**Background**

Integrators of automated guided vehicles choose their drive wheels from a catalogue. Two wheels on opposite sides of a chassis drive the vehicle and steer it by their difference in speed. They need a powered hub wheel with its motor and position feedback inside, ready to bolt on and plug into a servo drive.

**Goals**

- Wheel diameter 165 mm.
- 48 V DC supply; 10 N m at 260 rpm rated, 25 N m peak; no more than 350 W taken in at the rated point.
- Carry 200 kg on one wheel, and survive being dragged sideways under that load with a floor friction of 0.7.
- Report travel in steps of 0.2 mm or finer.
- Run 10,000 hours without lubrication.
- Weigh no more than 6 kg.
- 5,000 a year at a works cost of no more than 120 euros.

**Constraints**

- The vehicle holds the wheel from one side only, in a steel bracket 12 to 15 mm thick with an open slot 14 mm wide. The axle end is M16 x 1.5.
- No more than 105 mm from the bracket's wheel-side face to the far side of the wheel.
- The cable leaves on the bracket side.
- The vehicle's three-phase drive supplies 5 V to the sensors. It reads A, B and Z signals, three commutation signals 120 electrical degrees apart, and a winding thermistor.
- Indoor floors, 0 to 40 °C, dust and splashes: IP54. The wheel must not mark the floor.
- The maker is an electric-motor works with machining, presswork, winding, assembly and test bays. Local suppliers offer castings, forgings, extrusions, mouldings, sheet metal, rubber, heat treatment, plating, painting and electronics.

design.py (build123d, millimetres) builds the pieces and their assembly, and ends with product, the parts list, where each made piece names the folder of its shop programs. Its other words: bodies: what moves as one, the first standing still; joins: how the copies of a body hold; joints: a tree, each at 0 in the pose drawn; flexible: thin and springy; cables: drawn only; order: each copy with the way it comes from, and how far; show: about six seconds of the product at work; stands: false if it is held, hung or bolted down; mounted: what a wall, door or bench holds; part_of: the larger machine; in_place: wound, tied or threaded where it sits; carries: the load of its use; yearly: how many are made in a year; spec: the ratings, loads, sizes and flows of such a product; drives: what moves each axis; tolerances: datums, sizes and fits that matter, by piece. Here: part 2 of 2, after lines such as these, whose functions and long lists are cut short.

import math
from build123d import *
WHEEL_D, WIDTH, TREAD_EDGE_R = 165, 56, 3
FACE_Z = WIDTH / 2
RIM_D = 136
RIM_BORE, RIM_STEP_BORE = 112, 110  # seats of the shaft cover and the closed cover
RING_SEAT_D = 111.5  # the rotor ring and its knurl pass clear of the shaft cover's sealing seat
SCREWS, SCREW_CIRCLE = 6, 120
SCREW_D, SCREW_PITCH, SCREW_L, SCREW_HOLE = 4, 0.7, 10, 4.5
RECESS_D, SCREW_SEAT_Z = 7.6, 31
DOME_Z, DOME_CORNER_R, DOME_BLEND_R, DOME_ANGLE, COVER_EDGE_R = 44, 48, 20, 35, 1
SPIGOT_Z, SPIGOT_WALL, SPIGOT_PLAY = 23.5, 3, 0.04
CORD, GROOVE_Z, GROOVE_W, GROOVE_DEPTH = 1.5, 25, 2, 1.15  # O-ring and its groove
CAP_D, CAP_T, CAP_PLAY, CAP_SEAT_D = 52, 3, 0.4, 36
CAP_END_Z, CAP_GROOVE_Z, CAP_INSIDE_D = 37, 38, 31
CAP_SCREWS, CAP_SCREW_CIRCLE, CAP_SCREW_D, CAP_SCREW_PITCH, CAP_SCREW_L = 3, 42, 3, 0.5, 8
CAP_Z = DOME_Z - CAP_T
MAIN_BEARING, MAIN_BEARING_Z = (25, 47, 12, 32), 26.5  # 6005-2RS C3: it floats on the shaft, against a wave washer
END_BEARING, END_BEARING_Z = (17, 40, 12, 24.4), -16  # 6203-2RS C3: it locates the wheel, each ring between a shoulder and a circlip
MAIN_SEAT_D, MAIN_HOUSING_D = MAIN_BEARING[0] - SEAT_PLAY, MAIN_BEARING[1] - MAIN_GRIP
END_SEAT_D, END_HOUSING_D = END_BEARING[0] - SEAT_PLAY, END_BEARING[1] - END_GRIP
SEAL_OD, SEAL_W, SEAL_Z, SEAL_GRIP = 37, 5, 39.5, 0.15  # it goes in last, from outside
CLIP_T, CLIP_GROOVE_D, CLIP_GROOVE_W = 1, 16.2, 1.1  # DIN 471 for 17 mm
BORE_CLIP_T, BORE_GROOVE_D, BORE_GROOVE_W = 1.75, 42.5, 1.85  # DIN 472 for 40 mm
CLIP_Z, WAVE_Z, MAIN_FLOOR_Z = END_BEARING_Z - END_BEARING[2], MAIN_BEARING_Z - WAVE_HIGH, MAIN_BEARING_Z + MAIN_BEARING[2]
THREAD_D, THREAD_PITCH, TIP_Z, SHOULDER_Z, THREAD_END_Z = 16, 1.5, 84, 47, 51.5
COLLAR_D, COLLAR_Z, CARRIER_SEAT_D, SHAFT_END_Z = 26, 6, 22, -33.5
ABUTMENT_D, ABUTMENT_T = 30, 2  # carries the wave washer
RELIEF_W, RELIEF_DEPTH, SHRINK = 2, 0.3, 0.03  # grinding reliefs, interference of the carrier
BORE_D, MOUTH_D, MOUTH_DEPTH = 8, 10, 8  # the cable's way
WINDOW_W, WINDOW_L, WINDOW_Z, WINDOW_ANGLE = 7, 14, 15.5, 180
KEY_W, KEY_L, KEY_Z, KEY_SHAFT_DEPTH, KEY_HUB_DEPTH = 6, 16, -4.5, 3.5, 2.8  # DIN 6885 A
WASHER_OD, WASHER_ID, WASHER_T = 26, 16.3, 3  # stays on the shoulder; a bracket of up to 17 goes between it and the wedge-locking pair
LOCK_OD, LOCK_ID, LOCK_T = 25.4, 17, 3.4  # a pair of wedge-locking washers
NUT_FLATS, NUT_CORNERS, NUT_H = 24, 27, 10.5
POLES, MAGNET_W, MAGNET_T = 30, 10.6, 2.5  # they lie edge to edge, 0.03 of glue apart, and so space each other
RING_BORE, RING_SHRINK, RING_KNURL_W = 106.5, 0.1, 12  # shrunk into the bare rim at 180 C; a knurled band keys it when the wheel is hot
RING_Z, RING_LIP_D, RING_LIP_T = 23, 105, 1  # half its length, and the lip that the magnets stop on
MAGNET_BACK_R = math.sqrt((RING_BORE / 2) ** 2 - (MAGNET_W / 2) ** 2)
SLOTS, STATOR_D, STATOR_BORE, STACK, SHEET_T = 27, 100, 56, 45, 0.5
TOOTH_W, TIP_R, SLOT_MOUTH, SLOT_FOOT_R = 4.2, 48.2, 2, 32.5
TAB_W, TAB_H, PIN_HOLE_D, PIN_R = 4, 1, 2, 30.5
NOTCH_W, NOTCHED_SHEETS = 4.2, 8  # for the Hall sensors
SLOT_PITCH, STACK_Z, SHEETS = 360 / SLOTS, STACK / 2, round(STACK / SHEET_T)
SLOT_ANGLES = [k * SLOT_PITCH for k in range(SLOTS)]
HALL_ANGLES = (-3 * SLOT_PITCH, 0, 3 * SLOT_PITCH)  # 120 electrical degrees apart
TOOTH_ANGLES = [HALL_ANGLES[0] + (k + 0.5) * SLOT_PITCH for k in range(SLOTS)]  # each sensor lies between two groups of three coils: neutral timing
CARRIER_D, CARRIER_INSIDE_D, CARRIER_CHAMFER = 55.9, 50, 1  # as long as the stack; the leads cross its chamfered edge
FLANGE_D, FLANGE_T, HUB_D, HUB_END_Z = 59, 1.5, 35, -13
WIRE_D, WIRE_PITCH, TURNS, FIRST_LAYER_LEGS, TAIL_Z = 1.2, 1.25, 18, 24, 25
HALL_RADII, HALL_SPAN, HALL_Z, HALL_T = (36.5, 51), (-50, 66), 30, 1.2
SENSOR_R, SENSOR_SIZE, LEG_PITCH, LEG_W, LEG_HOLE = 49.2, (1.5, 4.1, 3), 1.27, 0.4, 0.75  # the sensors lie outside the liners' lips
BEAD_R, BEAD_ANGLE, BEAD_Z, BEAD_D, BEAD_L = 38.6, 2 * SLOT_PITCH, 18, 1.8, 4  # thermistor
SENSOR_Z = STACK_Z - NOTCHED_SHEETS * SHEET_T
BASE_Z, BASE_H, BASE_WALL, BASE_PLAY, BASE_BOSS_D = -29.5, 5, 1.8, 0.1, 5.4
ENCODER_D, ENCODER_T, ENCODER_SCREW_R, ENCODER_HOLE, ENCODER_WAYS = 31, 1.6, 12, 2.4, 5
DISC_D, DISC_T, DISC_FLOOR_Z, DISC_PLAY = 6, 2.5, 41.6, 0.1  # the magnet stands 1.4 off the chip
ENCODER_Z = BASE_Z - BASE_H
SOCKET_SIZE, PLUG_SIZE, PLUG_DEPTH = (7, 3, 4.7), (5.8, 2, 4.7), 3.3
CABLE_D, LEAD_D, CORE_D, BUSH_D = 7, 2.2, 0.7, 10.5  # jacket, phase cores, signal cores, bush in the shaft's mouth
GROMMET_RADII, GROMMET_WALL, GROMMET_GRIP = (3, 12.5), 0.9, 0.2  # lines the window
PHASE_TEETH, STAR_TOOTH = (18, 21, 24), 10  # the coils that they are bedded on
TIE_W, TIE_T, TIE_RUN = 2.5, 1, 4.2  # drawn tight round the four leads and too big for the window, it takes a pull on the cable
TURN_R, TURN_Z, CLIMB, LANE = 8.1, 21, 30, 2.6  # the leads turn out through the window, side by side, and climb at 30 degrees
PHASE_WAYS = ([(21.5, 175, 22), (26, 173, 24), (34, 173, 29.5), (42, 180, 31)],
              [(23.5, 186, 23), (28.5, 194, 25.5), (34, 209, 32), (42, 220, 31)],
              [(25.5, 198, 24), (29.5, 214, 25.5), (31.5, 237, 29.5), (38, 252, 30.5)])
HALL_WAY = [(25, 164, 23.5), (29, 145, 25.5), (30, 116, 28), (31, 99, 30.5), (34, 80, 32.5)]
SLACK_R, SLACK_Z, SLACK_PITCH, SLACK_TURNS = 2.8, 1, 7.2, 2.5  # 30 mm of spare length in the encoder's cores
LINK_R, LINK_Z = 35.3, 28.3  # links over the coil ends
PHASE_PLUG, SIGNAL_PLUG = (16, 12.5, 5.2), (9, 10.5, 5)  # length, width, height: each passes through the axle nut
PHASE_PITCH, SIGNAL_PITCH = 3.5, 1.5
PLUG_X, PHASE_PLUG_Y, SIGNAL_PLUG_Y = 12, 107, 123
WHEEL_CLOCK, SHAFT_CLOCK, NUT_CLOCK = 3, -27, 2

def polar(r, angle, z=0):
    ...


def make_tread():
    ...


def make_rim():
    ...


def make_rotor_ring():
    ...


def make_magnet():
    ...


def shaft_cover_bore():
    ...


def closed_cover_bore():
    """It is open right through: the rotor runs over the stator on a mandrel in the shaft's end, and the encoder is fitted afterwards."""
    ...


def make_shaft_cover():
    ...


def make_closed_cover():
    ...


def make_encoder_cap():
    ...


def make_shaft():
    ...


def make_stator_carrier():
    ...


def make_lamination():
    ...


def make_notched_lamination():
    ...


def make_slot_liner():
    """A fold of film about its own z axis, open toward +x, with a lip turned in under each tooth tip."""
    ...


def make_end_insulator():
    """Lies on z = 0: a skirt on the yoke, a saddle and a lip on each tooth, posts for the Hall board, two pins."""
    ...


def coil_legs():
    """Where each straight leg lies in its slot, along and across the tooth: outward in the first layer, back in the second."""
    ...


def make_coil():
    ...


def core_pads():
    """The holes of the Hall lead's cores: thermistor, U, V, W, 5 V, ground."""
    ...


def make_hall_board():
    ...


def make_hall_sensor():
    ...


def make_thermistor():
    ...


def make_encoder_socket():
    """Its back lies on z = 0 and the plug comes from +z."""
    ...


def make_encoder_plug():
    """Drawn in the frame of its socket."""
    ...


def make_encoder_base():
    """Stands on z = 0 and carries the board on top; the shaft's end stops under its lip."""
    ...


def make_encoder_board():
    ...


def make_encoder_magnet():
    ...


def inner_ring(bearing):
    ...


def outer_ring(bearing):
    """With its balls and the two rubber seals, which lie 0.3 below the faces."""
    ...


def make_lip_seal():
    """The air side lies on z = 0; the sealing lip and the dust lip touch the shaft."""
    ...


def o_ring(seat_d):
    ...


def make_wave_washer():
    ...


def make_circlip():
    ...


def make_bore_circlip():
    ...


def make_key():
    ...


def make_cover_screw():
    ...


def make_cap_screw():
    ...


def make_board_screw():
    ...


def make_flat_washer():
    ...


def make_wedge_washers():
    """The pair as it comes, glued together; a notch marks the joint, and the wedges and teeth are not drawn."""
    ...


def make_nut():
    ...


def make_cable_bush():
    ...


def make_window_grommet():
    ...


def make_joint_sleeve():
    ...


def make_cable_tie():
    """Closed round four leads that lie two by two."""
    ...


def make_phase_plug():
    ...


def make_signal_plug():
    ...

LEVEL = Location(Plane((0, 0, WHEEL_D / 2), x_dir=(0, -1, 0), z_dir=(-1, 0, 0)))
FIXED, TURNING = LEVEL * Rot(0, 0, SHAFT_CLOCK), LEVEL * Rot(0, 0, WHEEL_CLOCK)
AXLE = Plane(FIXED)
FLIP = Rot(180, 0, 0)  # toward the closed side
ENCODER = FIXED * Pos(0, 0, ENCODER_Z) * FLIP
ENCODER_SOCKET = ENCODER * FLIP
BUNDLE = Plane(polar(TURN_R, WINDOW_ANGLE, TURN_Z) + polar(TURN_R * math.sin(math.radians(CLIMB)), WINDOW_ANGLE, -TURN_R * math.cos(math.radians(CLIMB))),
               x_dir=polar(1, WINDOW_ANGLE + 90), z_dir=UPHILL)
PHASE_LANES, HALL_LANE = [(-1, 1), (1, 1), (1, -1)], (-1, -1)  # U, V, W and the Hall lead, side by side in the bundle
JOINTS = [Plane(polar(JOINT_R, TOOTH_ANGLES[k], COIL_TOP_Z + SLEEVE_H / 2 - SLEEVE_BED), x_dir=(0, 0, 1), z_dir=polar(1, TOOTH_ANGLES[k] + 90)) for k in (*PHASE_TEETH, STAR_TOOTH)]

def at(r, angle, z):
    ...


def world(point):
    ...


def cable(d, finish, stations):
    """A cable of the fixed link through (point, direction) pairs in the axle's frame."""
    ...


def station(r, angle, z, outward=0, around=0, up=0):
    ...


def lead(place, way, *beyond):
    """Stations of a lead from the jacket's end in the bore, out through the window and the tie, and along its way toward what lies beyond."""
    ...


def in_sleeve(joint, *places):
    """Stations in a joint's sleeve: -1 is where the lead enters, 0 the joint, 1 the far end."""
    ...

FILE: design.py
def phase_lead(phase):
    """A core of the motor cable as far as its joint."""
    sleeved = in_sleeve(JOINTS[phase], -1, 0)
    return lead(PHASE_LANES[phase], PHASE_WAYS[phase], sleeved[0][0]) + sleeved


def tail(tooth, end):
    """The tip of a coil's start (0) or finish (-1), as radius and angle."""
    leg = coil_legs()[end]
    return leg.length, TOOTH_ANGLES[tooth] + math.degrees(math.atan2(leg.Y, leg.X))


def rising(r, angle):
    """Stations of a wire that leaves a coil's tail and bends over to run round the stator."""
    return [station(r, angle, TAIL_Z, up=1), station(r, angle + math.degrees((LINK_Z - TAIL_Z) / r), LINK_Z, around=1)]


def falling(r, angle):
    return [station(r, angle - math.degrees((LINK_Z - TAIL_Z) / r), LINK_Z, around=1), station(r, angle, TAIL_Z, up=-1)]


def track(r, start, stop, z=LINK_Z):
    steps = max(round((stop - start) / 25), 1)
    return [station(r, start + (stop - start) * k / steps, z, around=1) for k in range(steps + 1)]


def winding_wires():
    """Each phase is three groups of three coils, the middle one reversed; it runs from the star point to the joint with its lead."""
    wires = []
    for first in range(0, SLOTS, 3):
        phase = first // 3 % 3
        wires.append(rising(*tail(first, -1)) + falling(*tail(first + 1, -1)))
        wires.append(rising(*tail(first + 1, 0)) + falling(*tail(first + 2, 0)))
        r, angle = tail(first + 2, -1)
        if first + 9 < SLOTS:
            to = tail(first + 9, 0)
            wires.append(rising(r, angle) + track(LINK_R + phase * WIRE_PITCH, angle + 20, to[1] - 20) + falling(*to))
        else:
            wires.append(in_sleeve(JOINTS[phase], 0, 1) + falling(r, angle)[1:])
        if first < 9:
            r, angle = tail(first, 0)
            over = track(LINK_R - phase * WIRE_PITCH, angle + 14, HALL_SPAN[1] + 3 * phase, LINK_Z + WIRE_PITCH)
            wires.append(rising(r, angle) + over + in_sleeve(JOINTS[-1], -1, 0))
    return wires


def hall_lead():
    """The sleeved bundle of six cores, from the window round the bearing hub."""
    r, angle, z = HALL_WAY[-1]
    return lead(HALL_LANE, HALL_WAY[:-1], polar(r, angle, z)) + [station(r, angle, z, around=-1)]


def hall_core(way):
    """From the bundle, along the board's inner edge and down into its hole."""
    (r, angle, z), pad = HALL_WAY[-1], core_pads()[way]
    r, z, there = r + CORE_D * (way // 2 - 1), z + CORE_D * (way % 2 - 0.5), math.degrees(math.atan2(pad.Y, pad.X))
    return [station(r, angle, z, around=-1), station(r + 1, there + 10, z + 1, 0.3, -1, 0.1), station(pad.length - 0.8, there + 2.8, HALL_Z + HALL_T + 2.4, 0.6, -1, -0.2),
            (pad + (0, 0, HALL_Z + HALL_T), (0, 0, -1))]


def into_plug(way):
    """The station at which a core enters its contact in the encoder's plug."""
    return Vector(way - (ENCODER_WAYS - 1) / 2, 0, ENCODER_Z + SOCKET_SIZE[2] + PLUG_SIZE[2] - PLUG_DEPTH), (0, 0, -1)


def encoder_core(way):
    """Down the bore past the window, then coiled, so that the board can be drawn off far enough to unplug it."""
    down, start = (0, 0, -1), (way - 2) * 13
    beside, run = polar((CABLE_D - CORE_D) / 2, start), 2 * math.pi * SLACK_R
    coil = [station(SLACK_R, (way - 2) * 38 + 90 * (k + 1), SLACK_Z - k * SLACK_PITCH / 4, around=run, up=-SLACK_PITCH) for k in range(round(4 * SLACK_TURNS) + 1)]
    return [(beside + (0, 0, TURN_Z + TURN_R), down), (beside + (0, 0, COLLAR_Z + 5), down), *coil, into_plug(way)]


def lying(d, finish, stations):
    return {"d": d, "finish": finish, "through": [["stator", list(point), list(way)] for point, way in stations]}


if __name__ == "__main__":
    plain, notched, liner, coil, magnet = make_lamination(), make_notched_lamination(), make_slot_liner(), make_coil(), make_magnet()
    insulator, sensor, sleeve, screw, board_screw = make_end_insulator(), make_hall_sensor(), make_joint_sleeve(), make_cover_screw(), make_board_screw()
    sheets = [FIXED * Pos(0, 0, k * SHEET_T - STACK_Z) for k in range(SHEETS)]
    screw_places = [at(SCREW_CIRCLE / 2, k * 360 / SCREWS, SCREW_SEAT_Z) for k in range(SCREWS)]
    cap_screw, o_ring_place = make_cap_screw(), Pos(0, 0, GROOVE_Z + GROOVE_W / 2)
    assembly = Compound(children=[
        FIXED * make_shaft(),  # Shaft-1
        FIXED * Pos(CARRIER_SEAT_D / 2 - KEY_SHAFT_DEPTH, 0, KEY_Z) * Rot(0, 90, 0) * make_key(),  # Key-1
        FIXED * at(GROMMET_RADII[1], WINDOW_ANGLE, WINDOW_Z) * Rot(0, -90, 0) * make_window_grommet(),  # Window grommet-1
        FIXED * make_stator_carrier(),  # Stator carrier-1
        *[place * plain for place in sheets[:-NOTCHED_SHEETS]],  # Stator lamination
        *[place * notched for place in sheets[-NOTCHED_SHEETS:]],  # Notched lamination
        *[FIXED * at(SLOT_FOOT_R, a, 0) * liner for a in SLOT_ANGLES],  # Slot liner
        FIXED * Pos(0, 0, STACK_Z) * insulator,  # End insulator-1
        FIXED * FLIP * Pos(0, 0, STACK_Z) * insulator,  # End insulator-2
        *[FIXED * Rot(0, 0, a) * coil for a in TOOTH_ANGLES],  # Stator coil
        *[FIXED * Location(joint) * sleeve for joint in JOINTS],  # Joint sleeve
        FIXED * Location(BUNDLE) * Pos(0, 0, TIE_RUN) * make_cable_tie(),  # Cable tie-1
        *[FIXED * at(SENSOR_R, a, SENSOR_Z) * sensor for a in HALL_ANGLES],  # Hall sensor
        FIXED * at(BEAD_R, BEAD_ANGLE, BEAD_Z) * make_thermistor(),  # Thermistor-1
        FIXED * Pos(0, 0, HALL_Z) * make_hall_board(),  # Hall board-1
        FIXED * Pos(0, 0, WAVE_Z) * make_wave_washer(),  # Wave washer-1
        FIXED * Pos(0, 0, MAIN_BEARING_Z) * inner_ring(MAIN_BEARING),  # Main bearing inner ring-1
        FIXED * Pos(0, 0, MAIN_BEARING_Z) * outer_ring(MAIN_BEARING),  # Main bearing outer ring-1
        FIXED * Pos(0, 0, CLIP_Z) * inner_ring(END_BEARING),  # End bearing inner ring-1
        FIXED * Pos(0, 0, CLIP_Z) * outer_ring(END_BEARING),  # End bearing outer ring-1
        FIXED * at(0, 90, CLIP_Z - CLIP_T) * make_circlip(),  # Circlip-1
        FIXED * Pos(0, 0, BASE_Z) * FLIP * make_encoder_base(),  # Encoder base-1
        ENCODER * make_encoder_board(),  # Encoder board-1
        ENCODER_SOCKET * make_encoder_socket(),  # Encoder socket-1
        ENCODER_SOCKET * make_encoder_plug(),  # Encoder plug-1
        *[ENCODER * at(ENCODER_SCREW_R, a, ENCODER_T) * board_screw for a in (90, -90)],  # Board screw
        TURNING * make_rim(),  # Rim-1
        TURNING * make_tread(),  # Tread-1
        TURNING * make_rotor_ring(),  # Rotor ring-1
        *[TURNING * at(MAGNET_BACK_R, k * 360 / POLES, RING_LIP_T - RING_Z) * magnet for k in range(POLES)],  # Rotor magnet
        TURNING * make_shaft_cover(),  # Shaft cover-1
        TURNING * FLIP * make_closed_cover(),  # Closed cover-1
        TURNING * o_ring_place * o_ring(RIM_BORE),  # Shaft cover O-ring-1
        TURNING * FLIP * o_ring_place * o_ring(RIM_STEP_BORE),  # Closed cover O-ring-1
        TURNING * Pos(0, 0, END_BEARING_Z) * make_bore_circlip(),  # Bore circlip-1
        *[TURNING * side * place * screw for side in (Pos(), FLIP) for place in screw_places],  # Cover screw, thread lock
        TURNING * Pos(0, 0, SEAL_Z + SEAL_W) * FLIP * make_lip_seal(),  # Lip seal-1
        TURNING * FLIP * make_encoder_cap(),  # Encoder cap-1
        TURNING * FLIP * Pos(0, 0, CAP_GROOVE_Z + GROOVE_W / 2) * o_ring(CAP_SEAT_D),  # Cap O-ring-1
        *[TURNING * FLIP * at(CAP_SCREW_CIRCLE / 2, k * 360 / CAP_SCREWS, DOME_Z) * cap_screw for k in range(CAP_SCREWS)],  # Cap screw, thread lock
        TURNING * FLIP * Pos(0, 0, DISC_FLOOR_Z) * make_encoder_magnet(),  # Encoder magnet-1
        FIXED * Pos(0, 0, TIP_Z - MOUTH_DEPTH) * make_cable_bush(),  # Cable bush-1
        FIXED * Pos(0, 0, SHOULDER_Z) * make_flat_washer(),  # Flat washer-1
        FIXED * Pos(0, 0, SHOULDER_Z + WASHER_T) * make_wedge_washers(),  # Wedge washer pair-1
        LEVEL * at(0, NUT_CLOCK, SHOULDER_Z + WASHER_T + LOCK_T) * make_nut(),  # Axle nut-1
        Pos(PLUG_X, PHASE_PLUG_Y, 0) * make_phase_plug(),  # Phase plug-1
        Pos(PLUG_X, SIGNAL_PLUG_Y, 0) * make_signal_plug(),  # Signal plug-1
    ])


def copies(name, count):
    return [f"{name}-{k + 1}" for k in range(count)]


def put(names, way, travel):
    return {"put": [names] if isinstance(names, str) else names, "from": list(way), "travel": travel}


def way_of(direction):
    return [round(v, 4) for v in AXLE.from_local_coords(direction) - AXLE.origin]


def cover_tolerances(seat_d, bore, *more):
    """Spigot, O-ring groove, bearing seat and shoulder, from the joint face and the spigot."""
    on_spigot, (seat, floor) = [0, (seat_d - SPIGOT_PLAY) / 2, GROOVE_Z - 0.5], bore[2]
    return {"general": "ISO 2768-mK", "datums": [[0, RIM_D / 2 - 2, FACE_Z], on_spigot],
            "features": [{"at": on_spigot, "size": "js7"}, {"at": [0, seat_d / 2 - GROOVE_DEPTH, GROOVE_Z + GROOVE_W / 2], "size": "js9", "ra": 1.6},
                         {"at": [0, seat, floor - 5], "size": "JS6", "position": 0.03, "ra": 1.6}, {"at": [0, seat - 1, floor], "place": 0.05}, *more]}


THREAD_SIDE, CLOSED_SIDE = way_of((0, 0, 1)), way_of((0, 0, -1))
LAMINATIONS = copies("Stator lamination", SHEETS - NOTCHED_SHEETS) + copies("Notched lamination", NOTCHED_SHEETS)
LINERS, COILS, MAGNETS = copies("Slot liner", SLOTS), copies("Stator coil", SLOTS), copies("Rotor magnet", POLES)
SENSORS, SLEEVES, COVER_SCREWS = copies("Hall sensor", 3), copies("Joint sleeve", 4), copies("Cover screw, thread lock", 2 * SCREWS)
CAP_FIXINGS = copies("Cap screw, thread lock", CAP_SCREWS)
JACKET_END = (-14, (PHASE_PLUG_Y + SIGNAL_PLUG_Y) / 2, CABLE_D / 2)
CABLE_BEND, PHASE_COLOURS = 3 * CABLE_D + 2, ("yellow plastic", "green plastic", "blue plastic")

product = {
    "name": "AGV hub servo wheel motor, 6.5 inch",
    "yearly": 5000,
    "part_of": "automated guided vehicle",
    "stands": False,
    "mounted": ["Shaft-1"],
    "pieces": {
        "Tread": {"folder": "tread", "material": "rubber", "finish": "#ad5c28 rubber"},  # cast polyurethane, 90 Shore A
        "Rim": {"folder": "rim", "material": "aluminium 6061-T6", "finish": "aluminium"},
        "Rotor ring": {"folder": "rotor_ring", "material": "mild steel S235", "finish": "zinc steel"},
        "Shaft cover": {"folder": "shaft_cover", "material": "aluminium A380", "finish": "#d4d5d9 paint"},
        "Closed cover": {"folder": "closed_cover", "material": "aluminium A380", "finish": "#d4d5d9 paint"},
        "Encoder cap": {"folder": "encoder_cap", "material": "aluminium 6061-T6", "finish": "#d4d5d9 paint"},
        "Shaft": {"folder": "shaft", "material": "alloy steel 42CrMo4", "finish": "blackened steel"},
        "Stator carrier": {"folder": "stator_carrier", "material": "aluminium A380", "finish": "aluminium"},
        "Stator lamination": {"folder": "stator_lamination", "material": "electrical steel M400-50A", "finish": "steel"},
        "Notched lamination": {"folder": "notched_lamination", "material": "electrical steel M400-50A", "finish": "steel"},
        "Slot liner": {"folder": "slot_liner", "material": "PET", "finish": "#dfe9f2 plastic"},  # polyester film and fleece (DMD), class F
        "End insulator": {"folder": "end_insulator", "material": "PA6-GF30", "finish": "#c9c27a plastic"},
        "Stator coil": {"folder": "stator_coil", "material": "copper", "finish": "copper", "flexible": True},  # soft while it is wound, stiff once varnished
        "Hall board": {"folder": "hall_board", "material": "FR4", "finish": "green"},
        "Encoder board": {"folder": "encoder_board", "material": "FR4", "finish": "green"},
        "Encoder base": {"folder": "encoder_base", "material": "PA6-GF30", "finish": "black plastic"},
        "Cable bush": {"folder": "cable_bush", "material": "rubber NBR", "finish": "black rubber"},
        "Window grommet": {"folder": "window_grommet", "material": "silicone", "finish": "black rubber"},
        "Rotor magnet": {"bought": "block magnet 45 x 10.6 x 2.5, width ground to 0.02, neodymium N42SH", "material": "neodymium", "finish": "nickel", "grams": 8.9},
        "Encoder magnet": {"bought": "disc magnet 6 x 2.5, magnetised across, neodymium", "material": "neodymium", "finish": "nickel", "grams": 0.53},
        "Hall sensor": {"bought": "Hall latch SS41F, 4.5 to 24 V, TO-92S", "material": "epoxy", "finish": "black plastic", "grams": 0.12},
        "Thermistor": {"bought": "NTC thermistor 10 k, B 3950, insulated bead with leads", "material": "epoxy", "finish": "black plastic", "grams": 0.05},
        "Encoder socket": {"bought": "Molex Pico-Clasp socket 501331-0507, 5 ways, 1 A, 105 C", "material": "PA6", "finish": "ivory plastic", "grams": 0.15},
        "Encoder plug": {"bought": "Molex Pico-Clasp plug 501330-0500 with inner lock, 5 ways, 1 A, 105 C", "material": "PBT", "finish": "white plastic", "grams": 0.07},
        "Phase plug": {"bought": "keyed motor plug, 3 poles, 3.5 mm pitch, 15 A, 30 A peak", "material": "PA6", "finish": "yellow plastic", "grams": 2},
        "Signal plug": {"bought": "keyed signal plug, 2 x 6 ways, 1.5 mm pitch, 2 A", "material": "PA6", "finish": "black plastic", "grams": 0.7},
        "Joint sleeve": {"bought": "silicone-coated glass-fibre sleeving 4 x 0.4, 18 long, class H", "material": "fabric", "finish": "#e8dcb0 fabric", "grams": 0.15},  # glass braid
        "Cable tie": {"bought": "cable tie 2.5 x 100, heat-stabilised nylon, 80 N", "material": "pa66", "finish": "natural white nylon", "grams": 0.15, "flexible": True},
        "Main bearing inner ring": {"bought": "BEARING 6005"},  # both bearings are 2RS with C3 play; balls and seals go with the outer rings
        "Main bearing outer ring": {"bought": "BEARING 6005"},
        "End bearing inner ring": {"bought": "BEARING 6203"},
        "End bearing outer ring": {"bought": "BEARING 6203"},
        "Lip seal": {"bought": "rotary shaft seal 25 x 37 x 5, type AS, nbr", "material": "rubber", "finish": "black rubber", "grams": 7},
        "Shaft cover O-ring": {"bought": "ORING 109x1.5"},
        "Closed cover O-ring": {"bought": "ORING 107x1.5"},
        "Cap O-ring": {"bought": "ORING 33x1.5"},
        "Wave washer": {"bought": "wave spring washer 25 x 35 x 0.4, for 25 mm shaft, 60 N", "material": "spring steel", "finish": "bright steel", "grams": 1.4, "flexible": True},
        "Circlip": {"bought": "shaft circlip DIN 471 17 x 1, groove 16.2 x 1.1", "material": "spring steel", "finish": "blackened spring steel", "grams": 0.83},
        "Bore circlip": {"bought": "bore circlip DIN 472 40 x 1.75, groove 42.5 x 1.85", "material": "spring steel", "finish": "blackened spring steel", "grams": 5},
        "Key": {"bought": "parallel key DIN6885 A 6 x 6 x 16, steel C45", "material": "steel C45", "finish": "bright steel", "grams": 4.1},
        "Cover screw, thread lock": {"bought": "low head socket cap screw DIN 7984 M4 x 10, 8.8", "material": "steel", "finish": "blackened steel", "grams": 1.6,
                                     "threads": [{"male": True, "d": SCREW_D, "pitch": SCREW_PITCH, "from": [0, 0, 0], "to": [0, 0, -SCREW_L]}]},
        "Cap screw, thread lock": {"bought": "ISO10642 M3x8", "finish": "blackened steel"},
        "Board screw": {"bought": "TAPPING 2.2x6.5", "finish": "stainless steel"},
        "Flat washer": {"bought": "hardened washer 16.3 x 26 x 3, chamfered bore, 38 to 45 HRC", "material": "steel", "finish": "zinc steel", "grams": 7},
        "Wedge washer pair": {"bought": "wedge-locking washers for M16, glued pair, 17 x 25.4 x 3.4, hardened", "material": "steel", "finish": "zinc steel", "grams": 7.5},
        "Axle nut": {"bought": "hexagon axle nut M16 x 1.5, 24 across flats, 10.5 high, class 10", "material": "steel", "finish": "zinc steel", "grams": 24,
                     "threads": [{"male": False, "d": THREAD_D, "pitch": THREAD_PITCH, "from": [0, 0, 0], "to": [0, 0, NUT_H]}]},
    },
    "bodies": {
        "stator": ["Shaft-1"],
        "wheel": ["Rim-1", "Tread-1", "Rotor ring-1", *MAGNETS, "Shaft cover-1", "Closed cover-1", "Shaft cover O-ring-1", "Closed cover O-ring-1", *COVER_SCREWS,
                  "Encoder cap-1", "Cap O-ring-1", *CAP_FIXINGS, "Encoder magnet-1", "Lip seal-1", "Bore circlip-1", "Main bearing outer ring-1", "End bearing outer ring-1"],
    },
    "joins": [
        ["Stator carrier-1", "Shaft-1", "press"],  # with retaining compound rated 180 C, for when its hub passes 85 C
        ["Cable bush-1", "Shaft-1", "press"],
        ["Window grommet-1", "Shaft-1", "press"],
        ["Circlip-1", "Shaft-1", "snap"],
        ["Encoder base-1", "Shaft-1", "glue"],
        [LAMINATIONS[0], "Stator carrier-1", "glue"],  # the stack is bonded along the whole seat, and its tabs carry the torque
        *[[upper, lower, "glue"] for lower, upper in zip(LAMINATIONS, LAMINATIONS[1:])],  # bonding varnish
        *[[name, "End insulator-1", "glue"] for name in COILS],  # impregnating varnish
        *[[name, COILS[tooth], "glue"] for name, tooth in zip(SLEEVES, (*PHASE_TEETH, STAR_TOOTH))],  # bedded in silicone
        *[[name, "Hall board-1", "solder"] for name in (*SENSORS, "Thermistor-1")],  # the thermistor's bead is also bedded in varnish between two coils
        ["Hall board-1", "End insulator-1", "glue"],
        *[[name, LAMINATIONS[-NOTCHED_SHEETS // 2], "glue"] for name in SENSORS],
        ["Encoder socket-1", "Encoder board-1", "solder"],
        ["Encoder plug-1", "Encoder socket-1", "press"],  # its inner lock is not drawn
        ["Tread-1", "Rim-1", "overmould"],
        ["Rotor ring-1", "Rim-1", "press"],  # a shrink fit
        *[[name, "Rotor ring-1", "glue"] for name in MAGNETS],  # north and south in turn
        ["Encoder magnet-1", "Encoder cap-1", "glue"],
        ["End bearing outer ring-1", "Closed cover-1", "press"],
        ["Bore circlip-1", "Closed cover-1", "snap"],
        ["Main bearing outer ring-1", "Shaft cover-1", "press"],
        ["Lip seal-1", "Shaft cover-1", "press"],
    ],
    "joints": [{"name": "wheel", "type": "hinge", "on": "stator", "moves": "wheel", "at": world((0, 0, 0)), "axis": THREAD_SIDE}],
    "drives": [{"joint": "wheel", "by": ["Stator lamination-1", "Rotor ring-1"], "rated": 10, "peak": 25, "speed": 260 * 6, "brake": False}],
    "carries": [{"on": ["Tread-1"], "newtons": 1960, "way": [0, 0, 1]}],  # the floor pushes up with 200 kg
    # Phases U, V, W: from the vehicle's 48 V servo drive, 7.3 A rated and 20 A peak; 15 A plug (30 A peak), 1.5 mm2 FEP cores in yellow, green and blue, star connected.
    # The winding is class F, 0.29 ohm a phase; run at the rated point for good it loses 66 W and reaches about 125 C, and the thermistor trips the drive at 135 C.
    # 5 V from the drive, 60 mA, by the signal plug: six cores to the Hall board (5 V, ground, three Hall latches, thermistor) and five to the encoder board (5 V, ground, A, B, Z).
    # There is no brake. Fuse, stop button and contactor belong to the vehicle and cut the drive's 48 V.
    "cables": [
        lying(CABLE_D, "black rubber", [  # the motor cable, laid behind the wheel
            (world((0, 0, TURN_Z + TURN_R)), THREAD_SIDE), (world((0, 0, TIP_Z)), THREAD_SIDE),
            ((-TIP_Z - CABLE_BEND, CABLE_BEND, WHEEL_D / 2), (0, 1, 0)), ((-97, 44, WHEEL_D / 2), (1, 1, 0)), ((-64, 80, 76), (0.6, 0.75, -0.4)),
            ((-46, 107, 36), (0.25, 0.3, -1)), (JACKET_END, (1, 0, 0))]),
        *[lying(LEAD_D, colour, [((JACKET_END[0], JACKET_END[1] - 1, JACKET_END[2]), (1, 0, 0)), ((PLUG_X, PHASE_PLUG_Y + (k - 1) * PHASE_PITCH, PHASE_PLUG[2] / 2), (1, 0, 0))])
          for k, colour in enumerate(PHASE_COLOURS)],
        lying(3.5, "grey plastic", [((JACKET_END[0], JACKET_END[1] + 1.5, JACKET_END[2]), (1, 0, 0)), ((PLUG_X, SIGNAL_PLUG_Y, SIGNAL_PLUG[2] / 2), (1, 0, 0))]),
        *[cable(LEAD_D, colour, phase_lead(k)) for k, colour in enumerate(PHASE_COLOURS)],
        *[cable(WIRE_D, "copper", wire) for wire in winding_wires()],
        cable(LEAD_D, "grey plastic", hall_lead()),  # laced down on the coil ends with cord, which is left out
        *[cable(CORE_D, f"{colour} plastic", hall_core(k)) for k, colour in enumerate(("white", "yellow", "green", "blue", "red", "black"))],
        *[cable(CORE_D, f"{colour} plastic", encoder_core(k)) for k, colour in enumerate(("red", "black", "orange", "purple", "brown"))],
    ],
    "order": [
        {"put": ["Shaft-1"]},
        put("Key-1", way_of((1, 0, 0)), 10),
        put("Window grommet-1", way_of(polar(1, WINDOW_ANGLE)), 14),
        {"group": "wound stator", "steps": [
            {"put": ["Stator carrier-1"]},
            *[put(name, THREAD_SIDE, STACK + 5) for name in LAMINATIONS],
            put(LINERS, THREAD_SIDE, STACK + 5),
            put("End insulator-1", THREAD_SIDE, 10),
            put("End insulator-2", CLOSED_SIDE, 10),
            *[{"put": [name], "in_place": "wound"} for name in COILS],
        ]},
        put("@wound stator", CLOSED_SIDE, 115),
        *[{"put": [name], "in_place": "threaded"} for name in SLEEVES],
        {"put": ["Cable tie-1"], "in_place": "tied"},
        {"group": "Hall unit", "steps": [
            {"put": ["Hall board-1"]},
            put([*SENSORS, "Thermistor-1"], CLOSED_SIDE, 10),
        ]},
        put("@Hall unit", THREAD_SIDE, 70),
        {"group": "rotor", "steps": [
            {"put": ["Rim-1"]},
            put("Rotor ring-1", THREAD_SIDE, WIDTH),
            {"put": ["Tread-1"], "in_place": "poured"},
            *[put(name, THREAD_SIDE, WIDTH) for name in MAGNETS],
            {"group": "closed end", "steps": [
                {"put": ["Closed cover-1"]},
                put(["End bearing inner ring-1", "End bearing outer ring-1"], THREAD_SIDE, 22),
                put("Bore circlip-1", THREAD_SIDE, 10),
                put("Closed cover O-ring-1", THREAD_SIDE, 18),
            ]},
            put("@closed end", CLOSED_SIDE, 25),
            put(COVER_SCREWS[SCREWS:], CLOSED_SIDE, 25),
        ]},
        put("@rotor", CLOSED_SIDE, 75),  # on a press, with its bearing on a 17 mm mandrel that stands in the shaft's end
        put("Wave washer-1", THREAD_SIDE, 62),
        {"group": "shaft end", "steps": [
            {"put": ["Shaft cover-1"]},
            put(["Main bearing inner ring-1", "Main bearing outer ring-1"], CLOSED_SIDE, 20),
            put("Shaft cover O-ring-1", CLOSED_SIDE, 10),
        ]},

        put("@shaft end", THREAD_SIDE, 65),
        put(COVER_SCREWS[:SCREWS], THREAD_SIDE, 25),
        put("Lip seal-1", THREAD_SIDE, 48),
        put("Circlip-1", CLOSED_SIDE, 20),
        put("Encoder base-1", CLOSED_SIDE, 20),
        {"group": "encoder", "steps": [
            {"put": ["Encoder board-1"]},
            put("Encoder socket-1", THREAD_SIDE, 10),
            put("Encoder plug-1", THREAD_SIDE, 10),
        ]},
        put("@encoder", CLOSED_SIDE, 20),
        put(copies("Board screw", 2), CLOSED_SIDE, 18),
        {"group": "cap", "steps": [
            {"put": ["Encoder cap-1"]},
            put("Encoder magnet-1", THREAD_SIDE, 10),
            put("Cap O-ring-1", THREAD_SIDE, 10),
        ]},
        put("@cap", CLOSED_SIDE, 12),
        put(CAP_FIXINGS, CLOSED_SIDE, 12),
        put("Cable bush-1", THREAD_SIDE, 12),
        put("Flat washer-1", THREAD_SIDE, 40),
        put("Wedge washer pair-1", THREAD_SIDE, 38),
        put("Axle nut-1", THREAD_SIDE, 35),
        put(["Phase plug-1", "Signal plug-1"], (0, 0, 1), 20),
    ],
    # At their worst the fits take 0.3 of the 0.49 air gap, and the wave washer stands 1.0 to 1.7 high.
    "tolerances": {
        "Shaft": {"general": "ISO 2768-mK", "datums": [[0, (END_SEAT_D + CARRIER_SEAT_D) / 4, END_BEARING_Z], [0, MAIN_SEAT_D / 2, SEAL_Z]],
                  "features": [{"at": [0, MAIN_SEAT_D / 2, SEAL_Z], "size": "js5", "ra": 0.4},
                               {"at": [0, END_SEAT_D / 2, CLIP_Z + END_BEARING[2] / 2], "size": "js5", "position": 0.015, "ra": 0.4},
                               {"at": [0, (CARRIER_SEAT_D + SHRINK) / 2, KEY_Z], "size": "js5", "position": 0.02, "ra": 0.8},
                               {"at": [0, (MAIN_SEAT_D + ABUTMENT_D) / 4, WAVE_Z], "place": 0.05},
                               {"at": [0, (CLIP_GROOVE_D + END_SEAT_D) / 4, CLIP_Z - CLIP_GROOVE_W], "place": 0.05}]},
        "Shaft cover": cover_tolerances(RIM_BORE, shaft_cover_bore(), {"at": [0, SEAL_OD / 2, SEAL_Z + SEAL_W / 2], "size": "H8", "position": 0.1, "ra": 3.2}),
        "Closed cover": cover_tolerances(RIM_STEP_BORE, closed_cover_bore(), {"at": [0, CAP_SEAT_D / 2, CAP_GROOVE_Z], "size": "H8", "position": 0.05, "ra": 1.6},
                                         {"at": [0, (END_HOUSING_D + BORE_GROOVE_D) / 4, -END_BEARING_Z - BORE_GROOVE_W], "place": 0.05}),
        "Encoder cap": {"general": "ISO 2768-mK", "datums": [[0, CAP_D / 2 - 2, CAP_Z], [0, (CAP_SEAT_D - SPIGOT_PLAY) / 2, CAP_Z - 0.5]],
                        "features": [{"at": [0, (CAP_SEAT_D - SPIGOT_PLAY) / 2, CAP_Z - 0.5], "size": "js8"},
                                     {"at": [0, CAP_SEAT_D / 2 - GROOVE_DEPTH, CAP_GROOVE_Z + GROOVE_W / 2], "size": "js9", "ra": 1.6},
                                     {"at": [0, (DISC_D + DISC_PLAY) / 2, DISC_FLOOR_Z - DISC_T / 2], "size": "H11", "position": 0.1}]},
        "Stator carrier": {"general": "ISO 2768-mK", "datums": [[0, (CARRIER_SEAT_D + HUB_D) / 4, COLLAR_Z], [0, CARRIER_SEAT_D / 2, KEY_Z]],
                           "features": [{"at": [0, CARRIER_SEAT_D / 2, KEY_Z], "size": "JS6", "ra": 1.6},
                                        {"at": [0, CARRIER_D / 2, 0], "size": "js7", "position": 0.03}]},
        **{name: {"general": "ISO 2768-fH", "datums": [[-PIN_R, 0, 0], [0, STATOR_BORE / 2, SHEET_T / 2]],
                  "features": [{"at": [0, STATOR_BORE / 2, SHEET_T / 2], "size": "JS10"},
                               {"at": [-STATOR_D / 2, 0, SHEET_T / 2], "size": "js10"}]} for name in ("Stator lamination", "Notched lamination")},
        "Rim": {"general": "ISO 2768-mK", "datums": [[0, RIM_D / 2 - 2, FACE_Z], [0, RIM_BORE / 2, GROOVE_Z]],
                "features": [{"at": [0, RIM_BORE / 2, GROOVE_Z], "size": "H7", "ra": 1.6}, {"at": [0, RING_SEAT_D / 2, 0], "size": "H7", "position": 0.03},
                             {"at": [0, RIM_STEP_BORE / 2, -GROOVE_Z], "size": "H7", "position": 0.03, "ra": 1.6},
                             {"at": [0, RIM_D / 2 - 2, -FACE_Z], "place": 0.05}, {"at": [0, (RING_SEAT_D + RIM_STEP_BORE) / 4, -RING_Z], "place": 0.1}]},
        "Rotor ring": {"general": "ISO 2768-mK", "datums": [[0, (RING_BORE + RING_SEAT_D) / 4, -RING_Z], [0, (RING_SEAT_D + RING_SHRINK) / 2, 0]],
                       "features": [{"at": [0, (RING_SEAT_D + RING_SHRINK) / 2, 0], "size": "js7"}, {"at": [0, RING_BORE / 2, 0], "size": "H8", "position": 0.04}]},
    },
    "show": [{"move": {"wheel": 720}, "seconds": 2.5}, {"move": {"wheel": 360}, "seconds": 1.5},
             {"move": {"wheel": 450}, "seconds": 0.7}, {"move": {"wheel": 0}, "seconds": 1.5}],
    "spec": {
        "grams": 5000,
        "volts": 48, "watts": 350, "ip": 54, "rpm": 260,
        "mates": [["Shaft-1", "M16x1.5"]],
        "loads": [{"joint": "wheel", "newton_metres": 25}],
    },
}
